**Kick-off: household robot vacuum with mop**

We make components for appliance brands, with our own lines and tool shop. Two of those brands now want a finished product: a low, round robot that sweeps, vacuums and mops hard floors and short carpet in one pass. Expect 60,000 a year. Parts that we can use more than once suit our lines.

**Size and mass**
- At most 340 mm across (soft bristles apart) and 85 mm tall, to pass under furniture.
- At most 2.5 kg with the tank empty.

**Performance**
- 10.8 V battery, 28 W at full power, 1.6 hours on the lowest setting.
- 1,600 Pa suction.
- At least 200 ml of dust and 180 ml of water.
- At least 0.2 m/s on the floor.
- Crosses 10 mm door sills, with the tank full or empty.
- Notices furniture at a push of 3 N or less, and stops at stairs.

**What it must work with**
- The existing dock: two sprung contacts at 77 mm centres, 15 V at 0.8 A, with an infrared homing beacon.
- The existing infrared remote.

**Use and safety**
- Homes with hair, grit, cords, rug fringes and wet floors.
- The user empties, fills and takes off the mop without tools, and changes brushes with a screwdriver at most.
- The battery may be reached only with a tool. Household safety to IEC 60335-2-2.

**Cost**
- Factory cost of 55 euros, without dock and remote. The brands sell at the lower end of the market, so a feature that adds cost must earn its place on the floor.

Please come back with a layout, the drives worked through, and an honest list of what is still open.

---

### What the floor asks of it

Three cases size the robot:

- **Sill with a full tank.** At about 2.37 kg the two wheels carry some 11 N each. A 66 mm wheel on a 10 mm edge has a lever of √(33² − 23²) = 23.7 mm, so each wheel needs 11 × 0.0237 = 0.26 N m.
- **Energy.** 1.6 hours from three 2,600 mAh cells (10.8 × 2.6 = 28 Wh) leaves 17.5 W on the lowest setting.
- **Water at the back.** A full tank must not lift the front castor.

### Where things go

The driven wheels stand on the body's centre line, so the robot turns within its own circle. The castor is in the nose, the roller behind the axle, and the bin slides out at the rear. The body is 300 mm in diameter, with the bumper 3 mm forward.

| Question | Chosen | Alternative | Why it loses |
|---|---|---|---|
| Finding its way | Bumper and infrared sensors | Laser turret | About 20 mm above a 73.5 mm body makes 93 mm, over the 85 allowed; it also costs most |
| Water | Tank wrapped round the dust chamber, in one bin | Tank in the mop plate | Even at 340 mm diameter the plate has at most about 275 cm²: 6.5 mm of water, two 1.5 mm walls and a 3 mm cloth make 12.5 mm under a belly 11 mm up |
| Wheels | Sprung arms | Fixed wheels | The roller's guard wires lie 2.9 mm up; resting on a 10 mm sill, they would hold fixed wheels 5 to 6 mm off the floor |
| Castor load | Two steel bars in the nose | Battery 46 mm further forward | See below |

The bars weigh about 112 g each and lie 98 mm ahead of the axle: 0.224 × 98 = 22 kg mm. I estimate the centre of mass at 6 mm ahead of the axle with a full tank. Without the bars it would fall about 4 mm behind. Moving the 150 g battery gives only 0.15 × 46 = 7 kg mm, which doesn't quite cancel that, and the castor's well is in the way.

### Wheels that follow the floor

Each gearcase is also the suspension arm and swings about its own motor, so its gears keep their distances as it moves. The arm is 48 mm long and drops 21°, which lowers the wheel by 48 × (sin 27° − sin 6°) = 17 mm. A long spring pulls with (70 − 31.5) × 0.2 + 1.1 = 8.8 N on a 23 mm lever, which is 4.3 N at the tyre. It fades only to about 3.8 N at full drop.

Three stages of 12 to 48 teeth give 64:1. At 75 rpm the robot runs at 0.26 m/s. The drive gives 0.12 N m continuously and 0.5 N m at its current limit, against the 0.26 N m for the sill. At 0.5 N m the last mesh carries 0.5 / 0.0144 = 35 N. On a 4.4 mm face of module 0.6, with a form factor of 0.3, that is 44 MPa. Acetal yields at about 65 MPa, so the electronic current limit is part of the gear design. The 8 × 6 mm bronze bush sees less than 1 MPa.

### Brushes, roller and air

The side brushes reuse the wheels' pinion and both cluster gears; only the 36-tooth output gear is new. Each robot therefore takes four of each shared gear, or 240,000 a year. The ratio is 48:1, and 0.025 N m gives 0.36 N at a bristle tip 70 mm out. The soft hubs are cones, meant to ride over sills.

The roller needs about 1,070 rpm beside a narrow wheel bay. A gear pair of 4:1 and a toothed belt of 30:16 give 7.5:1. The rated 0.05 N m is 5 N in the belt, a jam at 0.2 N m is 21 N. Two wires across the mouth are meant to keep cords out.

The blower is bought: 1,600 Pa, 14 W. It draws through the bin's filter and blows out of the side. A flap of 0.5 mm rubber, glued on above the bin's inlet, hangs inside it; the air lifts it. The bin's two foam seals cover about 1,340 mm² and are squeezed by 37 %; at 5 kPa they push back with 7 N, which the latch's hook holds.

### Water without hoses

A small pump stands in a pocket of the tank roof. A moulded channel welded into the tank feeds four floor outlets, so there are no hoses to fit. Two sprung contacts above the roof bring its current.

### Touching and not falling

Each bumper lever's spring pulls (27.3 − 18) × 0.2 + 0.5 = 2.4 N on a 12 mm tail against a 24 mm tip lever. The tips bear on the bumper at 27° to its travel, so together they hold it out with 2 × 1.2 × cos 27° = 2.1 N, and with about as much when it is pushed in. The nose cliff sensor looks down 23 to 38 mm ahead of the castor's contact, as the castor swivels; at worst that is 0.09 s at full speed.

### Materials and processes

At 60,000 a year moulds pay for nearly every shape, and open-and-shut tools are preferred.

| Pieces | Material | Process | What it asks |
|---|---|---|---|
| Chassis, shells, bin, covers, ducts, mop holder | ABS | Injection moulding | 3 mm shells, 2 to 2.4 mm inside, 1.2 mm ducts, 0.5° draft |
| Gears, arm cases, gearcases, drive plate | Acetal | Injection moulding | 1.5 to 1.7 mm floors, gates on free faces |
| Top disc, bumper window, cliff lenses, light guide | PC | Injection moulding | Gates out of sight |
| Roller core; castor roller | PP; PA6 | Injection moulding | Cores from both ends; parting at the crown |
| Tyres, roller flaps; side brushes | TPE; TPU | Moulding, flaps over the core | Keys and grooves that hold tyres and flaps |
| Seals, inlet flap, felt, cloth | Foam, rubber, felt, fabric | Die cutting | Flat outlines |
| Nose weights | Mild steel | Sawn and drilled | Square bar |
| Castor stem | C10C steel | Cold heading | One collar |
| Guard wires, latch spring; other springs | Stainless steel; spring steel | Bending, coiling | Round wire |
| Scraper | TPE | Extruded, cut to length | One section throughout |
| Charging pads, pump contacts | Brass | Stamping | Folded tabs |

Bought: motors, blower, pump, battery, bushes, pins, belt, switches, filter and screws. The screws that go into plastic come in two thread-forming sizes, 2.2 and 2.9 mm.

### Leads

One main board lies over the nose, with sockets along its edges. Battery, main switch and roller have a larger connector. The blower has its own pitch, so its four-pole plug can't enter the key's socket. The two side gearboxes are identical, so one motor's leads are crossed in its plug to make both brushes sweep inward.

### Building and servicing it

1. Build arms, side gearboxes and roller drive on the bench.
2. Fit pads, lenses, castor and weights, then the drives, into the chassis.
3. Fit blower, ducts, levers and main board; plug in.
4. Screw on the top, then lower the bumper and screw its strip beneath.
5. Fit battery, roller, guard and brushes; slide in the bin.

The roller's guard unclips, a side brush has one screw, and the battery cover has two.

### Check against the brief

- **Across:** met, 306 of 340 mm. **Height:** met, 73.5 of 85 mm. **Mass:** met, 2.15 of 2.5 kg.
- **10.8 V:** met. **28 W:** to be tested. Every motor at rated current would make 3.1 A × 10.8 V = 33 W, so the controller reads the draw from a shunt on the main board and caps the total at 28 W. The 1,600 Pa need the blower's full 14 W and the roller takes 0.9 A × 10.8 V = 9.7 W, which leaves 28 − 14 − 9.7 = 4.3 W; the roller is slowed only while wheels, side brushes and pump draw more than that. At rated current they take 0.91 A × 10.8 V = 9.8 W, and the roller keeps 28 − 14 − 9.8, or about 4 W. It then loses over half its power and can't hold 1,070 rpm, which takes 0.05 N m × 112 rad/s = 5.6 W; the robot's draw, and what a slowed roller leaves in the carpet, are to be tested. Before release more efficient motors must save the missing 5.5 W, or the brands allow more.
- **1.6 hours:** to be tested; 28 Wh at 17 W gives 1.65.
- **1,600 Pa:** met at the blower, without reserve; to be tested at the mouth, where filter and ducts leave less. If the brands measure there, it needs a stronger blower.
- **Dust:** volume met, 154 × 44 × 36 mm or about 240 ml. 200 ml spread level lie 200,000 / (154 × 44) = 30 mm deep, and the inlet's sill of 11 mm alone would let them out, so the soft flap hangs behind it; whether that keeps a full load in when the blower stops, and still opens when the bin is nearly full, is to be tested. Level, 200 ml also bury the inlet, whose top is 25 mm up, so it must be raised or the chamber enlarged. **Water:** estimated at 215 ml, to be measured.
- **Speed:** met, 0.26 m/s against 0.2.
- **10 mm sill:** to be tested. Torque suffices, but a standing start needs tyre friction of about 1, and the castor's cup and the side brushes' hubs must slide up the edge. The climbing wheels bear 24 mm ahead of the axle, the centre of mass lies only 6 mm ahead: the castor lifts, and how mop and tail then carry the robot must be worked out.
- **3 N push:** to be tested. Straight ahead the springs ask for 2.1 N; friction comes on top, and flank hits are open, to be worked out from the slots' ramps.
- **Stairs:** to be tested. Nothing looks down behind, so it may reverse only over ground it has just crossed. Forward, it must stop within the nose sensor's 23 mm.
- **Dock:** contact centres met, 77 mm; charging at 15 V and 0.8 A, and homing, to be tested. **Remote:** to be tested.
- **Tools:** met; latch, fill cap, mop and roller guard work by hand, a side brush takes a screwdriver. **Battery behind a tool:** met, two screws. **IEC 60335-2-2:** to be tested.
- **Hair, grit, cords, fringes, wet floors, short carpet:** to be tested, first for hair at the roller's ends and damp at the blower.
- **55 euros:** not costed. Leaving out the turret, sharing gears and moulding the water channel serve it. A priced parts list must precede the moulds.

Other trade-offs: the mop must come off before the bin slides out, and a robot without a map will miss patches. The castor's margin is thin with a full tank and stays open: the centre of mass must be measured, and the nose bars made heavier if it lies further back than estimated.

design.py (build123d, millimetres) builds the pieces and their assembly, and ends with product, the parts list, where each made piece names the folder of its shop programs. Its other words: bodies: what moves as one, the first standing still; joins: how the copies of a body hold; joints: a tree, each at 0 in the pose drawn; stops: copies that meet at the end of a range; couples: gears, screws, belts and cables; followers: pushed along until they touch; rolls: how it runs on the floor; springs: their two ends; cables: drawn only; order: each copy with the way it comes from, and how far; show: about six seconds of the product at work; along: threaded on before the wire is fixed; beside: lies by the product; yearly: how many are made in a year; spec: the ratings, loads, sizes and flows of such a product; drives: what moves each axis. Part 1 of 5:

FILE: design.py
"""Round robot vacuum with mop. The nose points to -y, the robot's left is +x, the floor is z = 0."""
import math
from functools import cache

from build123d import *


SIDES = (1, -1)  # left, right
DRAFT, SHORT_DRAFT = 0.5, 1  # degrees, on deep moulded walls and on short round ones
LEAN = math.tan(math.radians(DRAFT))
SHUT_DRAFT = 3.5  # on edges along which the mould's halves shut on each other
GATE_ROOM = 0.6  # left free over a gate's vestige
WALL, WELL_WALL, MEDIUM, THIN = 3, 2.4, 2, 1.5  # shells, their wells, inner housings, gearcases
ROUND, SMALL_ROUND = WELL_WALL / 2, 0.8  # in the inside corners of wells and housings, and of gearcases and ribs

# Body
BODY_R, HEIGHT = 150, 73.5
BELLY, BELLY_R, SLOPE, RIM_FILLET = 11, 123, 0.44, 5  # flat underside, and the cone that rises from it
FLOOR = BELLY + WALL
SEAM_Z = 29  # chassis to top shell
NOSE_R, LEDGE_R, LEDGE_Z = 138.5, 145, 24.3  # behind the bumper
LEDGE_TOP = LEDGE_Z + MEDIUM
GAP_X, GAP_SLOPE = 120, 0.33  # the slanted gap between bumper and body starts on the axle line
DECK, DISC_R, DISC_T = 70, 131.5, 1.5
CEILING, TOP_RIB_Z, FLOOR_RIB_Z, FLANK_RIB_Z, RIB_T = 68.8, 65.4, 28, 42, 1.6
SHOULDER = (136, HEIGHT), (149.6, 71.1, 3.5)  # crown of the rim, and its rounded corner
CASE_SCREWS = [(58, -113.5), (-58, -113.5), (137, 18), (-137, 18), (114, 67), (-114, 67), (-12, -2)]
TOWER_D, TOWER_Z = 7, 48
VENT_Y, VENT_Z, VENT_PITCH, VENT_H, VENTS = (22, 85), 38, 3.1, 1.5, 8
BAY_Y, BAY_X, BAY_EDGE = 61.8, 100.5, (116.5, 94.5)  # the bin's bay
PRONG, PRONG_Z = [(102.5, 97), (112, 107.5)], 25.3  # shelves that carry the bin's wings
MOP_SLOTS, MOP_SLOT = [(87.2, 54.3), (-84.4, 54.3)], (4, 9.6)
WEIGHT_AT, WEIGHT_BAR, WEIGHT_L, WEIGHT_Z = (36.1, -98), 20, 37, 17.4  # steel bars that keep the castor down against a full tank
WEIGHT_HOLES, WEIGHT_SEAT, WEIGHT_WEB, WEIGHT_TURN = 6.5, 13, 4, 4
DRILL_POINT = math.tan(math.radians(31))

# Screws for plastics: thread, head diameter, head height, pilot hole, clearance hole, boss
SMALL = dict(d=2.2, head=4.2, high=1.8, pilot=1.75, clear=2.4, boss=5)
LARGE = dict(d=2.9, head=5.5, high=2.4, pilot=2.3, clear=3.2, boss=6)
SMALL_L, LARGE_L, WASHER = 6.5, 9.5, (2.7, 6, 0.5)  # ISO 7089 M2.5

# Bumper
BUMPER_Y, BUMPER_TRAVEL, BUMPER_WALL, BUMPER_Z = -3, 4, 2.2, 24
BUMPER_ARC, BUMPER_GAP = 86.5, 6  # degrees each way before it runs out straight
BUMPER_FLOAT = [(0, 0), (2.2, 1), (2.2, 2.5), (0.9, BUMPER_TRAVEL)]  # aside and back: where a hit can push it
RUB_Z, RUB_R, RUB_ARC = (30, 38), 153, 83.7
WINDOW_Z, WINDOW_T, WINDOW_ARC, FLANK_EYE_Y = (42, 65), 1.2, 84.5, (-37, -19.5)
STRIP_R, STRIP_Z, STRIP_SEAT, STRIP_SEAMS = 141, 21.2, 22.6, (21, 73)
LUG_R, LUG_ANGLES, LUG_D, LUG_TOP, TONGUE_R = 145.8, (10, 46.4, 87.7), 5.2, 29.4, 143.5
OPENINGS, MULLION = ((3, 62), (67, 113), (117, 146)), (141, -46.5)  # behind the window, and the post between the last and the wall sensor's
LEVER_AT, LEVER_Z, LEVER_T, LEVER_TIP, LEVER_TAIL, LEVER_FLAG = (33, -121), 38, 3, 27, 12, 21
LEVER_PIVOT, LEVER_PIN, LEVER_ANCHOR_Y, LEVER_SPRING_Z, LEVER_SPRING_D = 4.6, 2.8, -96.5, 43.5, 4
LEVER_END, FLAG_W = 1.9, 1.8  # the flag clears the beam after 2.5 degrees

# Underside
CASTOR_AT, CASTOR_WELL, CASTOR_ROOF, CASTOR_SOCKET = (0, -106.5), 46.4, 35, 49
CUP_R, CUP_TOP, CASTOR_D, CASTOR_W, CASTOR_TRAIL, CASTOR_AXLE, STEM_D = 21.9, 31, 26, 21, 7.5, (2.5, 30), 4
PAD_AT, PAD, PAD_Z, PAD_T, PAD_TAB = (38.5, -105), (21, 18), 14, 0.4, 5
DOCK_X, DOCK_Y, DOCK_SLOPE = 52.5, (-117.6, -92.6), 0.4  # recess and ramp for the dock's contacts
CLIFFS = [(0, -136.6, 0), (111.7, -82.1, 59), (-111.7, -82.1, -59)]  # x, y, heading
SENSOR, SENSOR_T, POD_Z, POD_WALL, LENS_T = (25, 8), 1, 16, 1.7, 1.2
RIM_ANGLES, RIM_R, RIM_Z = (14, -14, 38, -38, 79, -79), 140, 48  # infrared boards behind the window
OPTIC_X, HOOD_H, HOOD_TUBE, HOOD_EYE, HOOD_PEG, HOOD_PEGS = 5.5, 4.2, 5.6, 2.2, 1.4, [(1.5, 1.5), (-1.5, -1.5)]  # sender and receiver, each in a tube
BEACON_AT, BAFFLE_Y = (5, -120), (-131, -116)  # the pair of receivers that home on the dock, and the fin between them
HATCH_X, HATCH_Y, HATCH_CUT = (-63.3, 34), (-82, -27), (18, 17)  # battery cover
HATCH_SCREWS, HATCH_TABS, LABEL, HATCH_GRIP = [(-41, -76.5), (26, -76.5)], (-40, 10), (-47, 17, -71.5, -37), (20, 4.5)
CELL_D, PACK_X, PACK_Y, PACK_L = 18.4, -15, -52, 69  # three wrapped 18650 cells
CELLS = [(PACK_Y - CELL_D / 2, FLOOR + CELL_D / 2), (PACK_Y + CELL_D / 2, FLOOR + CELL_D / 2), (PACK_Y, FLOOR + CELL_D * (1 + math.sqrt(3)) / 2)]
PLUG, PLUG_AT, PLUG_ROOF = (6, 10), (-54.5, PACK_Y), 30  # room for the pack's lead
PLUG_HOLE_AT, PLUG_PLAY = (-55.8, PACK_Y), 0.3  # the board's lead is fed down through the roof, plug first
COVER_SEAT, COVER_PAD = 12.6, 14.1  # under and over the screw seats of the lower covers

# Gear trains: planes are measured from the motor's face
FINE, COARSE, PINION_N, WHEEL_N, SIDE_N, SHIFT = 0.5, 0.6, 12, 48, 36, 0.3
PLANE_A, PLANE_B, PLANE_C, CASE_RIM = (1.9, 4.4), (4.7, 7.7), (8, 12.4), 12.7
CASE_H = CASE_RIM + THIN
FINE_STEP, COARSE_STEP, SIDE_STEP = FINE * (PINION_N + WHEEL_N) / 2, COARSE * (PINION_N + WHEEL_N) / 2, COARSE * (PINION_N + SIDE_N) / 2
PIN_D, PIN_L, PIN_Z, PIN_BOSS, FIRST_BOSS, PLAY, TIGHT, LEAD_IN = 2, 14, 0.6, 4.4, 3.2, 0.2, 0.06, 0.3
PIN_ROOM, PIN_CAP = 0.6, 0.8  # free beyond a pin's end, since ISO 2338 holds its length to 0.5, and the lid's skin over that
SHAFT_D, BUSH_D, BUSH_L, BUSH_LIP, SQUARE = 8, 11, 6, 0.8, 5.4
# Can motors: diameter, length, bearing boss and its height, shaft, radius of the two tapped holes, their thread and depth, and the seat under the screws' heads
WHEEL_CAN = dict(d=24.4, length=30.8, boss=6.4, high=1.3, shaft=2, screws=8.5, thread=3, deep=2.5, seat=2)  # size 370; M3 x 4 goes 2 in
SIDE_CAN = dict(d=24.4, length=12.3, boss=6.2, high=1.3, shaft=2, screws=8.5, thread=2, deep=2, seat=THIN)  # size 300; M2 x 3 goes 1.5 in
BIG_CAN = dict(d=27.7, length=37.8, boss=10, high=1.6, shaft=2.3, screws=8, thread=2.5, deep=4, seat=1.7)  # size 385
CAN_D, CAN_SHAFT = WHEEL_CAN["d"], WHEEL_CAN["shaft"]

# Wheels
TRACK, TYRE_D, TYRE_W, TREAD, BLOCKS, RIM_D = 201, 66, 16, 1.2, 32, 58
AXLE_Z = TYRE_D / 2
TYRE_BORE, RIM_KEYS, RIM_KEY = 56.6, 8, (6, 1.2)  # keys on each half of the rim, their width and height
ARM_X, ARM_L, ARM_TILT, ARM_DROP = 109.3, 2 * FINE_STEP + COARSE_STEP, 6, 21
PIVOT_Y, PIVOT_Z = -ARM_L * math.cos(math.radians(ARM_TILT)), AXLE_Z + ARM_L * math.sin(math.radians(ARM_TILT))
ARM_NOSE, ARM_TAIL, ARM_SCREWS, TRUNNION = 14.5, 17, [(22.5, 13.3), (22.5, -13.3)], 6
ARM_PINS, ARM_RIBS = [(FINE_STEP, 0), (2 * FINE_STEP, 0)], (35, 39.5)
FIN_LEAN, FIN_L, FIN_T, HOOK_D = 10, 23.5, 4, 3.8  # the spring's lever
WELL_X, WELL_Y, WELL_ROOF = (90.2, 110.2, 126), (-63.2, 19.3, 35), 55  # inner, step and outer edge; front, step and rear
COVER_X, COVER_Y = 65.5, (-66.8, -39.5, -23.6)
COVER_GATE_X = COVER_X - 0.2 + GATE_ROOM  # the cover's gated edge stands back from the chassis
COVER_SCREWS, COVER_EAR, EAR_SEAT = [(81, -63), (72.3, -29.7)], (127.6, -55), 26.1
HOUSING_SCREWS, HOUSING_SEAT = [(101.5, -70.5), (100, 40.5)], 20
ANCHOR_AT, ANCHOR_D, ANCHOR_TOP, WHEEL_SPRING_D = (117, 14), 4.6, 62.5, 6.4
DROP_SWITCH_AT, SWITCH_H = (99.5, -35.9), 5.8

# Side brushes
BRUSH_AT, BRUSH_R, HUB_R, BRUSH_ARM, BRUSH_Z, DROOP = (86, -87), 70, 14, 29, 4.6, 12
HUB_Z, ARM_W, ARM_T = (2.8, 13), 4.8, 4.2
DOME_R, DOME_H, HUB_WELL, HUB_ROOF = 40, 3, 30, 15.5
SIDE_TOP, SIDE_TURN, SIDE_SKEW = 34.8, 10, -22  # the gearbox's upper face, how far it points forward, its motor's bearing
SIDE_EARS, SIDE_SCREWS = [(23, 21.5), (23, -21.5)], [(37.5, 2), (-14.2, 0)]

# Roller and guard
MOUTH_X, MOUTH_Y, MOUTH_MID = (-69.5, 72), (10, 43), 1.2
ROLLER_Y, ROLLER_Z, ROLLER_R, CORE_D, CORE_L, FLAP_R, ROLLER_TURN = 27, 20, 20.5, 20, 130, 17, 45  # the tufts are longer than the axis is high
FLAP_T, COLLAR_W, COLLAR_T = 1.3, 2.4, 1
TROUGH_R, TROUGH_END, IDLE_X, IDLE = 21, -70.2, (72.3, 78.3, 84.2), 11.8
WIRE_X, WIRE_Y, WIRE_D = 23.6, (8.2, 44.3), 1.2
TUFT_X = [2.3 + 4.6 * k for k in range(5)] + [26.5 + 5 * k for k in range(8)]
TUFT_D, TUFT_TIP, VEE = 2.5, 4.4, (-38, 50)  # the rows' angle from plumb, in the middle and at the ends
GUARD_X, GUARD_Y, GUARD_Z, RAMP_END = (-75.6, 84.8), (6, 61.4), 5, (58.8, 23)
GUARD_TABS, GUARD_LATCHES, TAB_W, LATCH_W, CATCH_Z = (-48, 59.5), (-40.7, 43.3), 14, 16, 12.4
GUARD_BARB = 1.7  # 0.55 of it lies on the window's sill
GUARD_SCREWS, SCRAPER_Y = [(x, 54.5) for x in (-60, -21, 23, 62)], 45.9
DRIVE_X, DRIVE_TILT, DRIVE_PLATE, DRIVE_H, DRIVE_EAR = -70.3, 32, BIG_CAN["seat"], 17.2, 49
DRIVE_SCREWS, DRIVE_PIN, DRIVE_PIN_L, DRIVE_PIN_Z, JOURNAL_D, ROLLER_KEY = [(-66, 26), (-66, 46)], 3, 20, -2.8, 10, 5
BELT_PITCH, BELT_W, BELT_N, BELT_SPAN, BELT_MID, PULLEY_N = 2, 6, 50, 26.62, 10.9, (30, 16)  # GT2

# Air
BLOWER_AT, BLOWER_R, BLOWER_Z, BLOWER_EYE, BLOWER_MOUTH = (28, -7), 32, (44.6, 58), 26, (41, 60, 26)
BLOWER_SCREWS, BLOWER_SEAT, BLOWER_POST, DAMPER_T = [(2, -35), (15.5, 28), (65.5, 14)], 49, 52.6, 1.2
DUCT_WALL, INTAKE_Z, INTAKE_SCREWS, EXHAUST_Z, EXHAUST_SCREW = 1.2, (59, 67.4), [(-34, 31), (-17.5, 12)], (44.5, 57.5), (68, 32)
DIRT_PORT, AIR_PORT = (-55, 57, 24, 39), (-42, 42, 60.2, 65.2)  # x and z of the windows in the bay's wall
FOAM_T, FOAM_W, BIN_FOAM_T, FOAM_SEAT = 1.5, 3, 3, 0.9  # every foam seal is squeezed by 25 to 40 %
BIN_FOAM = "soft open-cell polyurethane foam, 5 kPa at 35 %"  # the bin's two seals load its hook with 7 N

# Bin and tank
BIN_Y, BIN_GAP, BIN_WALL, WING_Z = 62.8, 0.7, 2.4, 25.5
TUB_TOP, ROOF_TOP, BIN_TOP = 49.5, 58, 67.5
DUST_X, DUST_Y, DUST_WALL, LID_X, LID_Y, LID_R, FILTER_X = 77, 109.3, 3, 77.8, 110.1, 3, 62
INLET_FLAP_X, INLET_FLAP_Z, INLET_FLAP_T, INLET_FLAP_LIFT = 58.5, (22, 39.5, 46), 0.5, 45  # half its width; its tip as it hangs, its bend and its top; how far the air lifts it
HINGE_Y, HINGE_R, HINGE_X, HINGE_ROOM, LID_OPEN = 59.3, 2.8, (57, 61, 68, 72), 2, 203.5
OUTLETS, BREATHER = [(-88.5, 75.3), (-34, 115), (34, 115), (88.5, 75.3)], (0, 117.3)
BIN_SCREWS, BIN_SEAT = [(s * x, y) for x, y in ((28, 139), (106, 93), (86, 76)) for s in SIDES], 63.5
LATCH_X, LATCH_Y, LATCH_Z, LATCH_TRAVEL, HOOK_Y, HOOK_LEAD, SHAFT_X = 17, 130.5, (39.5, 65.5), 3, (117, 124), 0.5, 21
PLATE_SCREW, PLATE_SEAT, SHELF_Z, REAR_SLOT = (0, 136), 16.4, 24, (0, 126, 9, 3.5)
FILL_AT, FILL, FILL_D, FILL_TOP = (92.5, 95), (17, 30), 11, 65.5
ROOF_GATE = (FILL_AT[0], FILL_AT[1] - 8)  # under the fill cap
PUMP_AT, PUMP, PUMP_Z, PORT_D, O_RING, VALVE_D, VALVE_SEAT = (-90, 89), (10, 12, 28), 36.5, 3, 1, 2.5, 2.2
MANIFOLD_Z, MANIFOLD_W, MANIFOLD_WALL, WATER_D, DIP_D, DIP_Z = (24.2, 27.2), 5, 1, 1.2, 4.2, 17.5
MANIFOLD_PIP, MANIFOLD_RING = (3.2, 0.4), 1.5  # what locates it on each outlet's boss, and the cord of its seal
CORNER_Y, CONTACT_X, CONTACT_Z, CONTACT_W, CONTACT_T, CONTACT_FOOT = 70, (-88.7, -94.7), 61.5, 3, 0.3, 59.5
SWITCH_AT = (91, 63.5)  # main switch, x and z in the bay's wall
MOP_R, MOP_Y, MOP_NOTCH, MOP_WING, CLOTH_T, MOP_T = 147, (42, 60), 81, 135, 3, 1.6
MOP_HANG, MOP_FLOAT = 1, 2.5  # on its hooks the cloth hangs so far below the tyres, and the floor can lift it so far
LEAF_X, LEAF_Y, LEAF_TOP = (12, 59), (82, 98), BELLY + 1.5  # two leaves of the holder lean on the bin, and the cloth wipes with 3.4 N

# Boards
BOARD_X, BOARD_Y, BOARD_Z, BOARD_T = 52, (-124, -48), 55, 1.6
BOARD_SCREWS, BOARD_PROP = [(14, -111), (-14, -111), (-33, -62), (14, -60)], (42, -60)
KEY_AT, KEY, LAMP_AT, LAMP_D = (0, -63), (17, 25.5), (0, -84), 4.5
KEY_BOARD, KEY_BOARD_Z, KEY_SCREWS, KEY_GRIP = (-18.5, 18.5, -90, -54), 62.8, [(15, -63), (-15, -63)], (-10, -47)
ENCODER_D, ENCODER_GAP, MAGNET_D = 23.6, 1.2, 12
BARRIER_AT = (LEVER_AT[0] + 3, LEVER_AT[1] + LEVER_FLAG)
SOCKETS = {  # JST PH, JST EH and Molex Micro-Fit sockets on the main board's edges: x and y of the mouth, and its heading
    "left front eye": (32, BOARD_Y[0], 0), "right front eye": (-32, BOARD_Y[0], 0), "left eye": (44, BOARD_Y[0], 0), "right eye": (-44, BOARD_Y[0], 0),
    "nose cliff": (21, BOARD_Y[0], 0), "dock": (-21, BOARD_Y[0], 0),
    **{f"{hand} {name}": (s * BOARD_X, y, s * 90) for hand, s in (("left", 1), ("right", -1)) for name, y in (("cliff", -105), ("brush", -94), ("flank eye", -83), ("wheel", -69))},
    **{name: (x, BOARD_Y[1], 180) for name, x in (("battery", -43), ("main switch", -24.5), ("pump", -11), ("key", 0), ("roller", 25), ("blower", 38))}}
MICRO_FIT, MICRO_FIT_PEG = ("battery", "main switch", "roller"), (3, 4.6)  # Molex 43650: the hole for its peg, and how far that lies from the mouth
JST_EH = ("blower",)  # 2.5 pitch, so that its plug and the key's, both of four poles, can't change places
EYE_PADS, KEY_PADS, ENCODER_PAD_R = (9.4, (1.9, 0, -1.9)), [(x, -57) for x in (-13, -11, -9, -7)], 9.4  # where the leads are soldered in


# Sketches and features

def sin(degrees):
    return math.sin(math.radians(degrees))


def cos(degrees):
    return math.cos(math.radians(degrees))


def polar(radius, heading, about=(0, 0)):
    """A place by its heading from the nose toward the left."""
    return about[0] + radius * sin(heading), about[1] - radius * cos(heading)


def both(*places):
    """Places on the left, then their mirror images on the right."""
    return [(s * p[0], *p[1:]) for s in SIDES for p in places]


def outline(*corners):
    """A polygon; a third number rounds that corner."""
    with BuildSketch() as sketch:
        with BuildLine():
            Polyline(*[c[:2] for c in corners], close=True)
        make_face()
        for corner in corners:
            if len(corner) > 2:
                fillet(sketch.vertices().sort_by_distance((*corner[:2], 0))[0], corner[2])
    return sketch.sketch


def symmetric(*corners):
    """A polygon from its left half."""
    return outline(*corners, *[(-c[0], *c[1:]) for c in corners[::-1]])


def rect(x0, x1, y0, y1, radius=0):
    with BuildSketch() as sketch:
        with Locations(((x0 + x1) / 2, (y0 + y1) / 2)):
            RectangleRounded(abs(x1 - x0), abs(y1 - y0), radius) if radius else Rectangle(abs(x1 - x0), abs(y1 - y0))
    return sketch.sketch


def oblong(at, width, length, radius=0):
    return rect(at[0] - width / 2, at[0] + width / 2, at[1] - length / 2, at[1] + length / 2, radius)


def discs(diameter, *places):
    with BuildSketch() as sketch:
        with Locations(*[p[:2] for p in places or [(0, 0)]]):
            Circle(diameter / 2)
    return sketch.sketch


def hull(*circles):
    """The outline that a band takes round circles (x, y, radius)."""
    runs = {}
    for a in circles:
        for b in circles:
            span = math.dist(a[:2], b[:2])
            if span > abs(a[2] - b[2]):
                way = math.degrees(math.atan2(b[1] - a[1], b[0] - a[0]) - math.acos((a[2] - b[2]) / span))
                reach = [c[0] * cos(way) + c[1] * sin(way) + c[2] for c in (a, *circles)]
                if max(reach) < reach[0] + 1e-6:
                    runs.setdefault(round(way, 4) % 360, []).append((span, way % 360, a, b))
    runs = [max(runs[way])[1:] for way in sorted(runs)]
    on = lambda c, way: (c[0] + c[2] * cos(way), c[1] + c[2] * sin(way))
    with BuildSketch() as sketch:
        with BuildLine():
            for (way, a, b), (following, _, _) in zip(runs, runs[1:] + runs[:1]):
                Line(on(a, way), on(b, way))
                ThreePointArc(on(b, way), on(b, way + (following - way) % 360 / 2), on(b, following))
        make_face()
    return sketch.sketch


def oval(at, width, length):
    return hull(*[(at[0], at[1] + s * (length - width) / 2, width / 2) for s in SIDES])


def grown(sketch, by):
    if not by:
        return sketch
    return Sketch([Face(face.outer_wire().offset_2d(by, kind=Kind.INTERSECTION)) for face in sketch.faces()])


def pad(sketch, z0, z1, draft=DRAFT, plane=Plane.XY):
    """A drafted extrusion: the sketch lies at z0 and narrows on its way to z1 (a negative draft widens it)."""
    solids = []
    for face in sketch.faces():
        solid = Solid.extrude(face.moved(Location((0, 0, z0))), (0, 0, z1 - z0))
        if draft:
            walls = [f for f in solid.faces() if abs(f.normal_at().Z) < 0.01]
            solid = solid.draft(walls, Plane(origin=(0, 0, z0), z_dir=(0, 0, z1 - z0)), draft)
        solids.append(solid.moved(plane.location))
    return Part(solids)


def along_x(sketch, x0, x1, draft=0):
    """The sketch is drawn in y and z."""
    return pad(sketch, x0, x1, draft, Plane.YZ)


def along_y(sketch, y0, y1, draft=0):
    """The sketch is drawn in x and z."""
    return pad(sketch, -y0, -y1, draft, Plane.XZ)


def post(diameter, root, tip, *places):
    """Round bosses or pins with draft, of this diameter at their tips."""
    return pad(discs(diameter, *places), tip, root, -DRAFT if abs(tip - root) > 12 else -SHORT_DRAFT)


def bore(diameter, z0, z1, *places):
    return pad(discs(diameter, *places), z0, z1, 0)


def pilot(screw, mouth, end, *places):
    """Cored holes for thread-forming screws."""
    return pad(discs(screw["pilot"], *places), mouth, end)


def lead_in(diameter, mouth, way, *places):
    """The chamfer at the mouth of a hole that runs on this way (1 or -1) from it."""
    return Part([turned((0, mouth), (diameter / 2 + LEAD_IN, mouth), (diameter / 2 - LEAD_IN, mouth + 2 * way * LEAD_IN), (0, mouth + 2 * way * LEAD_IN), at=at[:2]).solid() for at in places or [(0, 0)]])


def turned(*corners, at=(0, 0), arc=360):
    """A profile (radius, z) revolved about an upright; a part of a turn is centred on the nose."""
    solid = Solid.revolve(outline(*corners).face().moved(Plane.XZ.location), arc, Axis.Z)
    return Part([solid.moved(Location((*at, 0), (0, 0, -90 - arc / 2)))])


def union(first, *others):
    return Part(first.fuse(*others).solids())


def less(first, *others):
    return Part(first.cut(*others).solids())


def common(first, second):
    return Part(first.intersect(second).solids())


def join(*features):
    add([solid for feature in features for solid in feature.solids()])


def cut(*features):
    add([solid for feature in features for solid in feature.solids()], mode=Mode.SUBTRACT)


def keep(feature):
    add(feature, mode=Mode.INTERSECT)


def corners(shape):
    """Its edges, each with the sine of the angle by which the skin turns there: negative in an inside corner."""
    sides = {}
    for face in shape.faces():
        for edge in face.edges():
            sides.setdefault(edge, []).append((face.normal_at(edge @ 0.5), edge % 0.5))
    return [(edge, at[0][0].cross(at[-1][0]).dot(at[0][1])) for edge, at in sides.items()]


def eased(feature, radius, chosen):
    """A feature with edges rounded: those at a height, or those chosen by their middles."""
    test = chosen if callable(chosen) else lambda middle: abs(middle.Z - chosen) < 0.001
    return Part([solid.fillet(radius, [edge for edge, turn in corners(solid) if turn > 0.5 and test(edge @ 0.5)]) for solid in feature.solids()])


def blend(builder, radius, chosen=lambda middle: True):
    """Rounds the sharp inside corners of what is built so far; they are chosen by their middles."""
    fillet([edge for edge, turn in corners(builder.part) if turn < -0.5 and chosen(edge @ 0.5)], radius)


def handed(feature, side):
    return feature if side > 0 else feature.mirror(Plane.YZ)


def pair(*features):
    return [handed(feature, side) for side in SIDES for feature in features]


@cache
def teeth(module, count):
    """Involute spur teeth of 20 degrees with 0.2 module of backlash; pinions are shifted out, wheels in."""
    shift = SHIFT if count == PINION_N else -SHIFT
    pitch = module * count / 2
    base, tip, root = pitch * cos(20), pitch + module * (1 + shift), pitch - module * (1.25 - shift)
    involute = lambda r: math.sqrt(r * r - base * base) / base - math.acos(base / r)
    half = lambda r: math.degrees((math.pi / 2 + 2 * shift * sin(20) / cos(20) - 0.1) / count + involute(pitch) - involute(max(r, base)))
    foot = max(base, root)
    edges = []
    for k in range(count):
        on = lambda r, side, tooth=k: (r * cos(360 * tooth / count + side * half(r)), r * sin(360 * tooth / count + side * half(r)))
        for side in SIDES:
            edges.append(Edge.make_three_point_arc(on(foot, side), on((foot + tip) / 2, side), on(tip, side)))
            if root < base:
                edges.append(Edge.make_line(on(root, side), on(base, side)))
        edges += [Edge.make_line(on(tip, -1), on(tip, 1)), Edge.make_line(on(root, 1), on(root, -1, k + 1))]
    return Sketch([Face(Wire(edges))])


def meshed(places, counts):
    """How far each gear of a train is turned so that its teeth lie in the gaps of the pinion before it; the last stands at 0."""
    turns = [0]
    for a, b, count in list(zip(places, places[1:], counts))[::-1]:
        way = math.degrees(math.atan2(b[1] - a[1], b[0] - a[0]))
        turns.insert(0, (way + (180 + (way + 180 - turns[0]) * count) / PINION_N) % 360)
    return turns


def apex(a, from_a, b, from_b):
    """The corner of a triangle to the left of the line from a to b."""
    span = math.dist(a, b)
    way = math.atan2(b[1] - a[1], b[0] - a[0]) + math.acos((from_a ** 2 + span ** 2 - from_b ** 2) / (2 * from_a * span))
    return a[0] + from_a * math.cos(way), a[1] + from_a * math.sin(way)


# Frames of the drives: z runs from the motor's face along its shaft

def arm_frame(side):
    return Plane((side * ARM_X, PIVOT_Y, PIVOT_Z), x_dir=(0, cos(ARM_TILT), -sin(ARM_TILT)), z_dir=(side, 0, 0)).location


def side_frame(side):
    return Plane((side * BRUSH_AT[0], BRUSH_AT[1], SIDE_TOP), x_dir=(-side * cos(SIDE_TURN), -sin(SIDE_TURN), 0), z_dir=(0, 0, -1)).location


def spot(frame, *point):
    return tuple((frame * Location(Vector(*point))).position)


DRIVE_FRAME = Plane((DRIVE_X, ROLLER_Y, ROLLER_Z), x_dir=(0, -cos(DRIVE_TILT), sin(DRIVE_TILT)), z_dir=(-1, 0, 0)).location
ARM_TRAIN = [(0, 0), *ARM_PINS, (ARM_L, 0)]
ARM_TURNS = meshed(ARM_TRAIN, [WHEEL_N] * 3)
SIDE_SECOND = (SIDE_STEP * cos(31), -SIDE_STEP * sin(31))
SIDE_FIRST = apex((0, 0), FINE_STEP + 0.2, SIDE_SECOND, FINE_STEP)
SIDE_MOTOR = (SIDE_FIRST[0] + FINE_STEP * cos(SIDE_SKEW), SIDE_FIRST[1] + FINE_STEP * sin(SIDE_SKEW))
SIDE_MOTOR_SEAT = Location((*SIDE_MOTOR, 0), (0, 0, SIDE_SKEW))
SIDE_TRAIN = [SIDE_MOTOR, SIDE_FIRST, SIDE_SECOND, (0, 0)]
SIDE_TURNS = meshed(SIDE_TRAIN, [WHEEL_N, WHEEL_N, SIDE_N])
DRIVE_TRAIN = [(BELT_SPAN + COARSE_STEP, 0), (BELT_SPAN, 0)]
DRIVE_TURNS = meshed(DRIVE_TRAIN, [WHEEL_N])
DRIVE_LUGS = [(BELT_SPAN - 5, 17.4), (BELT_SPAN - 5, -17.4), (BELT_SPAN + COARSE_STEP + 16.6, 0)]
SIDE_POSTS = [spot(side_frame(s), *ear)[:2] for s in SIDES for ear in SIDE_EARS]
LUGS = [polar(LUG_R, s * a, (0, BUMPER_Y)) for a in LUG_ANGLES for s in SIDES]


# Chassis

def cone_z(radius, inset=0):
    return BELLY + inset * math.hypot(1, SLOPE) + (radius - BELLY_R) * SLOPE


def dish(inset, top, lean=0, belly=None):
    """The round lower body, set in from its skin."""
    radius, belly = BODY_R - inset, belly or BELLY + inset
    foot, knee = radius - lean * (top - cone_z(radius)), BELLY_R + (belly - cone_z(BELLY_R, inset)) / SLOPE
    return turned((0, belly), (knee, belly), (foot, cone_z(foot, inset), RIM_FILLET - inset), (radius, top), (0, top))


def behind_gap(shift):
    """The plan of all that lies behind the bumper's gap."""
    return symmetric((GAP_X, shift), (GAP_X + 60, shift + 60 * GAP_SLOPE), (GAP_X + 60, 200))


def domes(inset):
    """Shallow swellings round the side brushes that press the bristles down."""
    radius = (DOME_R ** 2 + DOME_H ** 2) / (2 * DOME_H)
    on = lambda r: (r, BELLY - DOME_H + radius - math.sqrt((radius - inset) ** 2 - r * r))
    with BuildPart() as dome:
        with BuildSketch(Plane.XZ):
            with BuildLine():
                ThreePointArc(on(5), on(DOME_R / 2), on(DOME_R + 4))
                Polyline(on(DOME_R + 4), (DOME_R + 4, FLOOR + 3), (0, FLOOR + 3), (0, on(5)[1]), on(5))
            make_face()
        revolve(axis=Axis.Z)
    return pair(Pos(*BRUSH_AT) * dome.part)


@cache
def underbody(inset):
    """The skin of the chassis; set in, the room above it."""
    radius, top = NOSE_R - inset * 0.6, HEIGHT + 5 if inset else SEAM_Z
    ledge = [(radius + 0.1, top + 1)] if inset else [(LEDGE_R, LEDGE_Z), (LEDGE_R, LEDGE_TOP), (0, LEDGE_TOP), (0, top + 1)]
    bumper_room = turned((radius - 0.2, 0), (radius + 0.1, LEDGE_Z, *([] if inset else [SMALL_ROUND])), *ledge, (BODY_R + 5, top + 1), (BODY_R + 5, 0))
    return less(dish(inset, top, belly=BELLY - DOME_H - 1), less(bumper_room, pad(behind_gap(inset - 0.2), -1, top + 2, -DRAFT)),
                less(bore(2 * BODY_R - 20, 0, BELLY + inset), *domes(inset)))


def hatch_outline(grow):
    (x0, x1), (y0, y1) = HATCH_X, HATCH_Y
    return grown(outline((x0, y1, 3), (x1, y1, 3), (x1, y0, 3), (x0 + HATCH_CUT[0], y0, 5), (x0, y0 + HATCH_CUT[1], 5)), grow)


def trough_section(grow):
    reach = TROUGH_R + grow
    return hull((ROLLER_Y, ROLLER_Z, reach), (ROLLER_Y - 0.3, 0, reach), (90, ROLLER_Z, reach), (90, 0, reach))


def chassis_wells(grow):
    """The hollows that are open to the floor; grown, their walls."""
    low = BELLY - 6
    radius, length = CELL_D / 2 + 0.6 + grow, PACK_L / 2 + 0.5 + grow
    battery = along_x(hull(*[(y, z, radius) for y, z in CELLS], *[(y + s * 0.3, 0, radius) for s, (y, z) in zip((-1, 1), CELLS)]), PACK_X - 50, PACK_X + 50)
    trough = along_x(trough_section(grow), -100, 100)
    ramp = outline((DOCK_Y[1] + 5, 0), (DOCK_Y[1] + 5, PAD_Z + grow), (DOCK_Y[0], PAD_Z + grow), (DOCK_Y[0] - 30, PAD_Z + grow + 30 * DOCK_SLOPE), (DOCK_Y[0] - 30, 0))
    dock = rect(-DOCK_X - grow, DOCK_X + grow, -145, DOCK_Y[1] + grow, 5 + grow) - (discs(58 - 2 * grow, CASTOR_AT) - rect(-40, 40, DOCK_Y[0] - grow, 0))
    hollow = lambda well, radius, above: well if grow else eased(well, radius, lambda middle: middle.Z > above)
    return [hollow(pad(discs(CASTOR_WELL + 2 * grow, CASTOR_AT), low, CASTOR_ROOF + grow), ROUND, CASTOR_ROOF - 1),
            hollow(pad(discs(HUB_WELL + 2 * grow, *both(BRUSH_AT)), low, HUB_ROOF + grow), ROUND, HUB_ROOF - 1),
            pad(discs(TOWER_D + 1.6 * grow, *CASE_SCREWS), low, TOWER_Z + grow),
            pad(hatch_outline(0.2 + 0.9 * grow), FLOOR + 0.1 + grow, low, -DRAFT),
            hollow(common(battery, pad(rect(PACK_X - length, PACK_X + length, -90, -10), low, DECK)), SMALL_ROUND, FLOOR),
            pad(oblong((PLUG_AT[0] + 1, PLUG_AT[1]), 13 + 2 * grow, 12 + 2 * grow, 2 + grow), low, PLUG_ROOF + grow),
            hollow(common(trough, pad(rect(TROUGH_END - 5, MOUTH_X[1] + 0.3 + grow, -10, BAY_Y - 1.8 + grow / 2), low, DECK)), ROUND, ROLLER_Z),
            hollow(pad(rect(MOUTH_X[1] - 5, IDLE_X[2] + grow, ROLLER_Y - IDLE / 2 - 0.3 - grow, ROLLER_Y + IDLE / 2 + 0.3 + grow), low, ROLLER_Z + IDLE / 2 + 0.1 + grow), ROUND, FLOOR),
            less(common(along_x(ramp, -70, 70), pad(dock, low, SEAM_Z, 1)), pod(CLIFFS[0]))]


def wheel_opening():
    return outline((WELL_X[0], COVER_Y[1]), (WELL_X[2], COVER_Y[1]), (WELL_X[2], WELL_Y[1], 2), (WELL_X[1], WELL_Y[1]), (WELL_X[1], WELL_Y[2], 2), (WELL_X[0], WELL_Y[2], 2))


def cover_outline(grow):
    front, step, rear = COVER_Y[0] - grow, COVER_Y[1] + grow, COVER_Y[2] + grow
    return outline((COVER_X - grow, front, 6), (160, front), (160, step), (WELL_X[0] + grow, step), (WELL_X[0] + grow, rear), (COVER_X - grow, rear, 8))


def bumper_shifts(play=0):
    """The corners of the field in which the bumper floats, drawn in by the play of its slots."""
    return sorted({(s * aside, min(max(back, play), BUMPER_TRAVEL - play)) for aside, back in BUMPER_FLOAT for s in SIDES})


def lug_plan(heading, grow=0):
    """A lug; grown, its slot. The two last lugs have a tongue, and the ramp in its slot leads the bumper back to the middle."""
    last = abs(heading) == LUG_ANGLES[-1]
    shifts = [(x * (1 if last else 1.2), y) for x, y in bumper_shifts(grow)] if grow else [(0, 0)]
    return hull(*[(*polar(r, heading, (x, BUMPER_Y + y)), LUG_D / 2 + grow) for r in (TONGUE_R if last else LUG_R, BODY_R) for x, y in shifts])


def lug_slot(heading):
    return pad(lug_plan(heading, 0.3), LEDGE_Z - 1, SEAM_Z, 0)


def cliff_frame(cliff):
    return Location((*cliff[:2], 0), (0, 0, cliff[2]))


def rim_frame(heading):
    return Location((*polar(RIM_R, heading), 0), (0, 0, heading))


def pod_plan(grow=0):
    return oblong((0, 0), SENSOR[0] + 2 * (POD_WALL + grow), SENSOR[1] + 2 * (POD_WALL + grow), 2.5 + grow)


def pod(cliff):
    """Its outer edge is ramped, so that it rides over a sill."""
    edge = -SENSOR[1] / 2 - POD_WALL
    ramp = along_x(outline((edge - 1, POD_Z), (edge + 1.1, POD_Z), (edge - 1, POD_Z + 3)), -SENSOR[0], SENSOR[0])
    return cliff_frame(cliff) * less(pad(pod_plan(), LEDGE_Z + 1, POD_Z), ramp)


def drive_pocket(inset):
    """The swelling of the belly under the roller's pulley; set in, the room inside it."""
    sag = BELLY - 5 + inset
    profile = outline((4.7 - 4.9, BELLY + 2 + inset), (17, sag), (36, sag), (44 + 3.2, BELLY + 2 + inset))
    plan = rect(-WELL_X[0] + inset, TROUGH_END + 0.05 if inset else GUARD_X[0] - 0.3, -10, 60)
    return common(along_x(profile, -100, -60), pad(plan, FLOOR + (2 if inset else -1), 0, 1))


def past_trough(gap):
    """All that lies beyond the trough's driven end, whose edge leans back."""
    edge = [(TROUGH_END - gap + (z - FLOOR) * math.tan(math.radians(SHUT_DRAFT)), z) for z in (0, HEIGHT)]
    return along_y(outline(*edge, (-WELL_X[1], HEIGHT), (-WELL_X[1], 0)), -20, 100)


def trough_room():
    return less(chassis_wells(0)[-3], past_trough(0.1))


def trough_end():
    """The trough is open at the driven end, where the drive's plate closes it."""
    return common(pad(rect(TROUGH_END - 8, TROUGH_END + 8, 2, BAY_Y - 2.6), FLOOR, 60, -DRAFT), past_trough(0))


def bay_plan():
    return symmetric((BAY_X, BAY_Y), (BAY_X + 2 * (BAY_EDGE[0] - BAY_X), BAY_Y + 2 * (BAY_EDGE[1] - BAY_Y)), (BAY_EDGE[0], 190))


def bay_cuts():
    return [pad(symmetric((BAY_X, BAY_Y - 1), *PRONG, (PRONG[1][0], 190)), BELLY - 3, SEAM_Z + 2, -DRAFT), pad(bay_plan(), PRONG_Z, SEAM_Z + 2, -DRAFT)]


def bay_windows():
    windows = [rect(*DIRT_PORT, 2), rect(*AIR_PORT, 1), oblong((sum(CONTACT_X) / 2, CONTACT_Z), 11, 5), oblong(SWITCH_AT, 12, 5),
               *[rect(s * (HINGE_X[0] - HINGE_ROOM), s * (HINGE_X[3] + HINGE_ROOM), TUB_TOP - HINGE_R - 1.2, TUB_TOP + 6, 1) for s in SIDES],
               *[rect(x - LATCH_W / 2 - 0.5, x + LATCH_W / 2 + 0.5, CATCH_Z, CATCH_Z + 3.2) for x in GUARD_LATCHES]]
    seats = [along_y(grown(port, FOAM_W + 0.2), BAY_Y + 1, BAY_Y - FOAM_SEAT) for port in windows[:2]]
    return [along_y(window, BAY_Y + 1, BAY_Y - 2.9) for window in windows] + seats


def tab_notches():
    """Notches that the tabs of the guard and of the battery cover hook through."""
    return ([pad(oblong((x, 3.9), TAB_W + 0.4, 6), FLOOR + 3.4, BELLY - 1, -SHUT_DRAFT) for x in GUARD_TABS],
            [pad(oblong((x, HATCH_Y[1] - 1), 10.8, 8), FLOOR, FLOOR + 4, SHUT_DRAFT) for x in HATCH_TABS])


def floor_ribs():
    half, low = RIB_T / 2, BELLY - 1
    plans = [rect(-66, 87, -19 - half, -19 + half), *[rect(x - half, x + half, -19, 6) for x in (-62, -30, 4, 28, 48, 73)],
             *[rect(x - half, x + half, -66, -19) for x in (40, 59)], rect(21, 59, -45 - half, -45 + half), rect(73, 87, 4 - half, 4 + half)]
    flanks = [rect(113.5, 150, 30 - half, 30 + half), rect(88, 150, 48 - half, 48 + half), rect(114, 150, 67 - half, 67 + half), rect(122 - half, 122 + half, 30, 67)]
    return [pad(plan, FLOOR_RIB_Z, low, -DRAFT) for plan in plans] + pair(*[pad(plan, FLANK_RIB_Z, low, -DRAFT) for plan in flanks])


def on_floor(*features):
    """What of these features stands inside the chassis, clear of the bay and of the top shell."""
    shell_room = less(pad(rect(-160, 160, 25, 80), SEAM_Z - 1, HEIGHT, 0), pad(discs(2 * (BODY_R - WALL - 3)), SEAM_Z - 1, HEIGHT))
    return less(common(union(*features), underbody(WALL / 2)), shell_room, *bay_cuts())


def chassis_frame():
    """Floor, bay wall, wells and ribs, with their roots rounded."""
    room = underbody(WALL / 2).solid()
    castor, hubs, towers, *wells, dock = chassis_wells(WELL_WALL)
    with BuildPart() as floor:
        join(underbody(0))
        cut(underbody(WALL))
        blend(floor, ROUND, lambda middle: middle.Y < 0 and room.is_inside(middle))
        cut(*bay_cuts(), *pair(pad(wheel_opening(), 0, SEAM_Z, 0)))
        fillet([edge for edge, turn in corners(floor.part) if turn < -0.1 and (edge @ 0.5).Y > 0 and abs((edge @ 0.5).Z - FLOOR) < 0.001], 2 * WALL)  # where the floor starts to rise
    with BuildPart() as ribbed:
        join(floor.part, on_floor(towers, *floor_ribs()))
        blend(ribbed, SMALL_ROUND, lambda middle: room.is_inside(middle) and (math.hypot(middle.X, middle.Y) < 135 or middle.Y > 12))
    with BuildPart() as frame:
        join(floor.part, on_floor(hubs, *wells))
        join(common(along_x(outline((BAY_Y, BELLY), (BAY_Y, DECK - 0.3), (BAY_Y - 1.9, DECK - 0.3), (BAY_Y - 2.5, BELLY)), -110, 110), pad(rect(-BAY_X - 0.8, BAY_X + 0.8, 40, 80), BELLY, DECK, 1)))
        blend(frame, ROUND, lambda middle: room.is_inside(middle) and math.hypot(middle.X, middle.Y) < 128 and middle.Y < BAY_Y - 1.3)
        join(ribbed.part, on_floor(castor, dock))
    return frame.part

@cache
def make_chassis():
    room = underbody(WALL / 2)
    low, top = BELLY - 1, SEAM_Z
    levers, anchors = both(LEVER_AT), both((LEVER_AT[0] - LEVER_TAIL, LEVER_ANCHOR_Y))
    small = [(FLOOR + 8, HATCH_SCREWS), (SIDE_TOP - THIN, SIDE_POSTS), (DRIVE_EAR, DRIVE_SCREWS), (BLOWER_POST, BLOWER_SCREWS),
             (INTAKE_Z[0], INTAKE_SCREWS), (EXHAUST_Z[1], [EXHAUST_SCREW]), (BOARD_Z, BOARD_SCREWS), (HOUSING_SEAT, both(*HOUSING_SCREWS))]
    flanks = pair(pad(outline((BAY_X + 0.2, BAY_Y - 0.8), (BAY_EDGE[0] + 0.6, BAY_EDGE[1]), (BAY_EDGE[0] + 2.3, BAY_EDGE[1] - 0.8), (BAY_X + 1.9, BAY_Y - 1.6)), top, low, -DRAFT))  # of the bay
    with BuildPart() as fittings:  # all that stands on the floor inside
        join(pad(oblong((CASE_SCREWS[-1][0], 4), 7, 4), FLOOR_RIB_Z, low, -DRAFT))
        join(*[post(SMALL["boss"] - 0.4, low, z, *places) for z, places in small], pad(discs(10.4, *HATCH_SCREWS), low, COVER_PAD + THIN),
             post(STEM_D + 4, CASTOR_ROOF, CASTOR_SOCKET, CASTOR_AT), *[pad(oblong(at, *size), LEVER_Z - 0.2, low, -DRAFT) for at in levers for size in ((7.4, 1.6), (1.6, 7.4))],
             post(LEVER_PIN, CASTOR_ROOF, LEVER_SPRING_Z + 3, *anchors), pad(oblong(BOARD_PROP, 8, 1.2), BOARD_Z, low, -DRAFT),
             pad(oblong((100, 47), 1.2, 2), EXHAUST_Z[0], low, -DRAFT), *[pad(oblong(at, 1.6, 8), BLOWER_SEAT, low, -DRAFT) for at in BLOWER_SCREWS])
        join(post(LARGE["boss"], low, WEIGHT_Z + WEIGHT_SEAT, *both(WEIGHT_AT)), pad(rect(-RIB_T / 2, RIB_T / 2, *BAFFLE_Y), BOARD_Z - 0.5, CASTOR_ROOF, -DRAFT),
             *pair(*[pad(oblong((WEIGHT_AT[0] + 2, WEIGHT_AT[1] + s * (WEIGHT_L / 2 - 3.5)), WEIGHT_BAR - 6, RIB_T), WEIGHT_Z, low, -DRAFT) for s in SIDES],
                   pad(oblong((LEVER_AT[0] - LEVER_TAIL, LEVER_AT[1] + LEVER_END + 1.1), 2.4, 2), LEVER_Z + LEVER_T, CASTOR_ROOF, -DRAFT)))  # seats of the weights, and the levers' stops
        join(post(LEVER_PIVOT, low, LEVER_Z + LEVER_T + 0.3, *levers), *[cliff_frame(c) * pad(pod_plan(), LEDGE_TOP - 0.5, low, -DRAFT) for c in CLIFFS])
        join(*flanks, *pair(pad(rect(103.6, 105, 82, 95), PRONG_Z, low, -DRAFT)))
    with BuildPart() as chassis:
        join(chassis_frame(), on_floor(*fittings.solids()), drive_pocket(0), *[less(pod(c), room) for c in CLIFFS])
        join(turned((NOSE_R + 1, LEDGE_Z + 1), (NOSE_R + 3, LEDGE_Z + 1), (NOSE_R + 3, top), (NOSE_R + 1, top), arc=124),
             *[cliff_frame(c) * pad(pod_plan(-0.1), LEDGE_Z + 1, LEDGE_TOP + SENSOR_T, 0) for c in CLIFFS])
        cut(*chassis_wells(0)[:-3], trough_room(), *chassis_wells(0)[-2:])
        cut(trough_end(), drive_pocket(THIN), *bay_windows(), *pair(pad(wheel_opening(), 0, top, 0), pad(cover_outline(0.2), 0, top + 1, 0)))
        for heading in RIM_ANGLES:  # slotted posts for the infrared boards; beside the wheel covers a web ties them together
            posts = [pad(oblong((s * (SENSOR[0] / 2 + 0.3), 0), 2.8, 3.6), RIM_Z + SENSOR[1], LEDGE_Z + 1, -DRAFT) for s in SIDES]
            join(*[rim_frame(heading) * less(p, pad(oblong((0, 0), SENSOR[0] + 0.1, SENSOR_T + 0.06), RIM_Z, DECK, -DRAFT)) for p in posts])
            if abs(heading) == max(RIM_ANGLES):
                join(rim_frame(heading) * pad(oblong((0, 0), SENSOR[0], RIB_T), FLANK_RIB_Z, LEDGE_Z + 1, -DRAFT))
        cut(*pair(pad(cover_outline(0.2), 0, LEDGE_TOP + 0.5, 0)), *sum(tab_notches(), []), *[lug_slot(s * a) for a in LUG_ANGLES for s in SIDES])
        for cliff in CLIFFS:  # lens seat, two light shafts and the board's seat
            window = oblong((0, 0), SENSOR[0] + 0.2, SENSOR[1] + 0.2, 1.1)
            cut(*[cliff_frame(cliff) * feature for feature in (pad(window, low, POD_Z + LENS_T, 0), pad(window, LEDGE_TOP, top + 1, 0),
                  *[pad(rect(s * 0.8, s * 11.3, -3, 3, 0.8), POD_Z + LENS_T, top, -DRAFT) for s in SIDES])])
        cut(*[pilot(SMALL, z, max(z - 7, FLOOR + 0.5), *places) for z, places in small[1:]], pilot(SMALL, COVER_PAD, FLOOR + 6.8, *HATCH_SCREWS),
            pilot(SMALL, LEVER_Z + LEVER_T + 0.3, LEVER_Z - 5, *levers), bore(7.6, low, COVER_PAD, *HATCH_SCREWS), pilot(LARGE, WEIGHT_Z + WEIGHT_SEAT, WEIGHT_Z, *both(WEIGHT_AT)))
        cut(bore(LARGE["clear"], TOWER_Z - 1, TOWER_Z + 3, *CASE_SCREWS), bore(STEM_D + 0.12, CASTOR_ROOF, DECK, CASTOR_AT), lead_in(STEM_D + 0.12, CASTOR_ROOF, 1, CASTOR_AT),
            bore(BUSH_D + 3.5, HUB_ROOF - 1, HUB_ROOF + 3, *both(BRUSH_AT)), pad(oblong(PLUG_HOLE_AT, *[size + 2 * PLUG_PLAY for size in PLUG], SMALL_ROUND), PLUG_ROOF - 1, PLUG_ROOF + 3, 0),
            *[pad(oblong(slot, *MOP_SLOT), low, FLOOR + 1, 0) for slot in MOP_SLOTS],
            *pair(*[pad(oblong((PAD_AT[0] + s * (PAD[0] / 2 - 0.3), PAD_AT[1]), 1.2, PAD_TAB + 0.2), low, PAD_Z + 3, 0) for s in SIDES]))
        cut(*[turned((radius - 1, z - 1), (radius + 2, z - 1), (radius - 1, z + 2), at=at)  # the wells' mouths are chamfered
              for radius, z, at in [(CASTOR_WELL / 2, BELLY, CASTOR_AT), *[(HUB_WELL / 2, BELLY - DOME_H + 0.5, at) for at in both(BRUSH_AT)]]])
        blend(chassis, SMALL_ROUND, lambda middle: middle.Y > BAY_Y + MEDIUM and any(flank.solid().is_inside(middle, 0.01) for flank in flanks))
    return chassis.part


@cache
def make_nose_weight():
    """Sawn from square bar."""
    with BuildPart() as weight:
        join(pad(oblong((0, 0), WEIGHT_BAR, WEIGHT_L), 0, WEIGHT_BAR, 0))
        cut(bore(LARGE["clear"], 0, WEIGHT_BAR))
        for mouth, end, way in ((0, WEIGHT_SEAT, 1), (WEIGHT_BAR, WEIGHT_SEAT + WEIGHT_WEB, -1)):
            cut(turned((0, mouth), (WEIGHT_HOLES / 2, mouth), (WEIGHT_HOLES / 2, end), (0, end + way * DRILL_POINT * WEIGHT_HOLES / 2)))
    return weight.part


@cache
def make_battery_cover():
    with BuildPart() as cover:
        join(pad(hatch_outline(0), FLOOR, 0, 1))
        keep(underbody(0))
        join(bore(7.2, FLOOR - 1, COVER_PAD, *HATCH_SCREWS))
        for x in HATCH_TABS:  # hooks over the chassis floor
            edge = HATCH_Y[1]
            join(along_x(outline((edge - 4, FLOOR - 1), (edge - 0.1, FLOOR - 1), (edge - 0.1, FLOOR - 0.3), (edge + 0.1, FLOOR + 0.1), (edge + 2.5, FLOOR + 0.1), (edge + 2.5, FLOOR + 1.5), (edge - 2, FLOOR + 1.5)), x - 5, x + 5))
        cut(bore(SMALL["head"] + 0.8, 0, COVER_SEAT, *HATCH_SCREWS), bore(SMALL["clear"], 0, 20, *HATCH_SCREWS), pad(rect(*LABEL, 3), 0, BELLY + 0.3, 0),
            pad(oblong((CASTOR_AT[0], HATCH_Y[0]), HATCH_GRIP[0], 2 * HATCH_GRIP[1], 1.5), 0, BELLY + 1, 0))  # a nail's grip from the castor's well
    return cover.part


PAD_CORNER, PAD_FOLD, PAD_RELIEF = 3.5, 2.7, 0.6
PAD_TAB_H = WELL_WALL + PAD_FOLD + PAD_T * (0.75 * math.pi - 2)  # before it is folded


def pad_with_tabs(folded):
    """The charging pad, its face on z = 0; the tabs pass through the floor and are folded down on it."""
    x, t, z = PAD[0] / 2, PAD_T, PAD_T + WELL_WALL
    root = x - 2 * t
    head = [(x, z + t, 2 * t), (x - PAD_FOLD, z + t), (x - PAD_FOLD, z), (x - t, z, t)] if folded else [(x, PAD_TAB_H), (x - t, PAD_TAB_H)]
    tab = along_y(outline((root - 1, 0), (x, 0, 2 * t), *head, (x - t, t, t), (root - 1, t)), -PAD_TAB / 2, PAD_TAB / 2)
    with BuildPart() as contact:
        join(pad(oblong((0, 0), *PAD, PAD_CORNER), 0, t, 0))
        cut(*pair(pad(rect(root - t, x + 1, -PAD_TAB / 2 - PAD_RELIEF, PAD_TAB / 2 + PAD_RELIEF), 0, t, 0)))  # bend reliefs
        join(*pair(tab))
    return contact.part


@cache
def make_charging_pad():
    return pad_with_tabs(True)


@cache
def make_cliff_lens():
    with BuildPart() as lens:
        join(pad(rect(-SENSOR[0] / 2, SENSOR[0] / 2 + 0.1 - GATE_ROOM, -SENSOR[1] / 2, SENSOR[1] / 2, 1), 0, LENS_T, 0))  # its gated end stands back from the seat
        cut(pad(oblong((0, 0), 1, SENSOR[1] - 2), 0, 0.2, 0))  # parts the sender's half from the receiver's
    return lens.part


@cache
def make_sensor_hood():
    """Narrows sender and receiver to 22 degrees each way, so that the window's own reflection misses the receiver."""
    tubes = [oblong(at, HOOD_TUBE, HOOD_TUBE + 0.6, 1) for at in both((OPTIC_X, 0))]
    with BuildPart() as hood:
        join(*[pad(tube, 0, HOOD_H, SHORT_DRAFT) for tube in tubes], pad(oblong((0, 0), 2 * OPTIC_X, HOOD_TUBE - 0.6), 0, 1.2, 0), bore(HOOD_PEG, 0.2 - SENSOR_T, 0, *HOOD_PEGS))
        cut(*[pad(oblong(at, HOOD_TUBE - 2.2, HOOD_TUBE - 1.6), 0, HOOD_H - 1, SHORT_DRAFT) for at in both((OPTIC_X, 0))], bore(HOOD_EYE, 0, HOOD_H, *both((OPTIC_X, 0))))
    return hood.part


# Top

BAY_TOP, SKIRT_Y, SKIRT_Z = BIN_TOP + 0.5, -4, WINDOW_Z[1] - 1  # the bay's ceiling; the end and the lower edge of the skirt behind the bumper


def crown(inset):
    """The top shell's skin; set in, its room."""
    (crest, top), (edge, corner, radius) = SHOULDER
    bottom = SEAM_Z - bool(inset)
    deck = [(DISC_R + 2, DECK), (0, DECK)] if inset else [(crest, top), (0, top)]
    rear = turned((0, bottom), (BODY_R - inset, bottom), (edge - inset, corner - inset, radius - inset * 0.6), *([(crest + 2, top - inset - 0.4), (crest - 2, top - inset - 0.4)] if inset else []), *deck)
    skirt = NOSE_R + 2.3 - inset
    step = [(skirt - 0.4, DECK - inset), (DISC_R, DECK - inset), (DISC_R - 1, DECK), (0, DECK)] if inset else [(skirt - 0.4, DECK, 1), (DISC_R + 2, DECK), (DISC_R + 1.9, top), (0, top)]
    front = turned((0, bottom), (skirt, bottom), *step)
    behind = pad(behind_gap(inset), bottom - 1, HEIGHT + 1, DRAFT)
    return union(common(rear, behind), less(front, behind))


def top_notches():
    """The bin's bay and the open front behind the bumper's window."""
    return [pad(bay_plan(), BAY_TOP, SEAM_Z - 1, -DRAFT), pad(rect(-200, 200, -200, SKIRT_Y), SKIRT_Z, SEAM_Z - 1, -SHUT_DRAFT)]


def vent_slots(side):
    slots = [along_x(rect(*VENT_Y, VENT_Z + k * VENT_PITCH, VENT_Z + k * VENT_PITCH + VENT_H, 0.6), side * 110, side * 160) for k in range(VENTS)]
    return less(union(*slots), bore(2 * (BODY_R - WALL - 1), 0, HEIGHT))


@cache
def make_top_shell():
    half = RIB_T / 2
    grid = [rect(-150, 150, y - half, y + half) for y in (-98, -30)] + [rect(x - half, x + half, -150, BAY_Y - 4) for x in (-124, -78, -48, 48, 78, 124)]
    with BuildPart() as fittings:
        join(*[pad(plan, TOP_RIB_Z, HEIGHT, -DRAFT) for plan in grid])
        keep(bore(2 * NOSE_R, 0, HEIGHT))
        reliefs = [rect(-12, 12, LAMP_AT[1] - 6, KEY_AT[1] + 16, 5), rect(-150, 150, BAY_Y - 3, BAY_Y + 2), rect(-19, 19, HOOK_Y[0] - 3, 150, 2)]  # for the key, the bay's wall and the latch
        join(pad(discs(2 * DISC_R + 2) - reliefs, CEILING, HEIGHT, -DRAFT))
        join(post(LARGE["boss"], HEIGHT, TOWER_Z + WELL_WALL, *CASE_SCREWS), post(SMALL["boss"], HEIGHT, KEY_BOARD_Z + 1.2, *KEY_SCREWS),
             pad(rect(-15, 15, HOOK_Y[1] + 0.1, HOOK_Y[1] + 1.8), BIN_TOP + 0.4, HEIGHT, -DRAFT))
        join(*[pad(oblong((KEY_GRIP[0] + s * 2.2, KEY_GRIP[1]), RIB_T, 5), KEY_BOARD_Z, HEIGHT, -DRAFT) for s in SIDES])  # the key's lead is wedged between these fingers
        join(*pair(pad(rect(70 - half, 70 + half, BAY_Y + 2.5, 108), BIN_TOP, HEIGHT, -DRAFT), pad(rect(40 - half, 40 + half, 114, 134), BIN_TOP + 0.1, HEIGHT, -DRAFT),  # keep the bin level and its lid shut
                   pad(oblong((DROP_SWITCH_AT[0], DROP_SWITCH_AT[1] - 2), 8, RIB_T), WELL_ROOF + MEDIUM + SWITCH_H + 0.1, HEIGHT, -DRAFT)))  # keep the drop switches on their pegs
        join(*pair(pad(outline((BAY_X + 0.4, BAY_Y + 0.5), (BAY_X - 1, BAY_Y + 0.5), (BAY_EDGE[0], BAY_EDGE[1] + 3), (BAY_EDGE[0] + 3.1, BAY_EDGE[1] + 2), (BAY_X + 2.3, BAY_Y + 0.5)), SEAM_Z, HEIGHT, -DRAFT)))
        keep(crown(WALL / 2))
    ribs = pair(*[common(pad(rect(math.sqrt(BODY_R ** 2 - y * y) - WALL - 2, BODY_R, y - 0.5, y + 0.5), VENT_Z - 2, HEIGHT, -DRAFT), crown(WALL / 2)) for y in (43, 64)])
    with BuildPart() as shell:
        join(crown(0))
        cut(crown(WALL), bore(2 * DISC_R + 0.4, HEIGHT - DISC_T, HEIGHT + 1))
        cut(*[vent_slots(side) for side in SIDES], top_notches()[1])
        join(fittings.part, *ribs)
        cut(top_notches()[0])
        cut(pilot(LARGE, TOWER_Z + WELL_WALL, CEILING, *CASE_SCREWS), pilot(SMALL, KEY_BOARD_Z + 1.2, DECK, *KEY_SCREWS),
            pad(oval(KEY_AT, KEY[0] + 0.5, KEY[1] + 0.5), DECK - 1, HEIGHT, 0), bore(LAMP_D, DECK - 1, HEIGHT, LAMP_AT))
        cut(bore(8, HEIGHT - DISC_T - GATE_ROOM, HEIGHT))  # for the disc's gate
    return shell.part


@cache
def make_top_disc():
    with BuildPart() as disc:
        join(bore(2 * DISC_R, 0, DISC_T))
        chamfer(disc.edges().sort_by(Axis.Z)[-1], 0.4)
        cut(pad(oval(KEY_AT, KEY[0] + 0.5, KEY[1] + 0.5), 0, DISC_T, 0), bore(LAMP_D + 0.3, 0, DISC_T, LAMP_AT))
    return disc.part


KEY_FOOT = KEY_BOARD_Z + 1.2 + 4.3  # top of the tactile switch
KEY_FLANGE = DECK - 1.6, DECK - 0.5
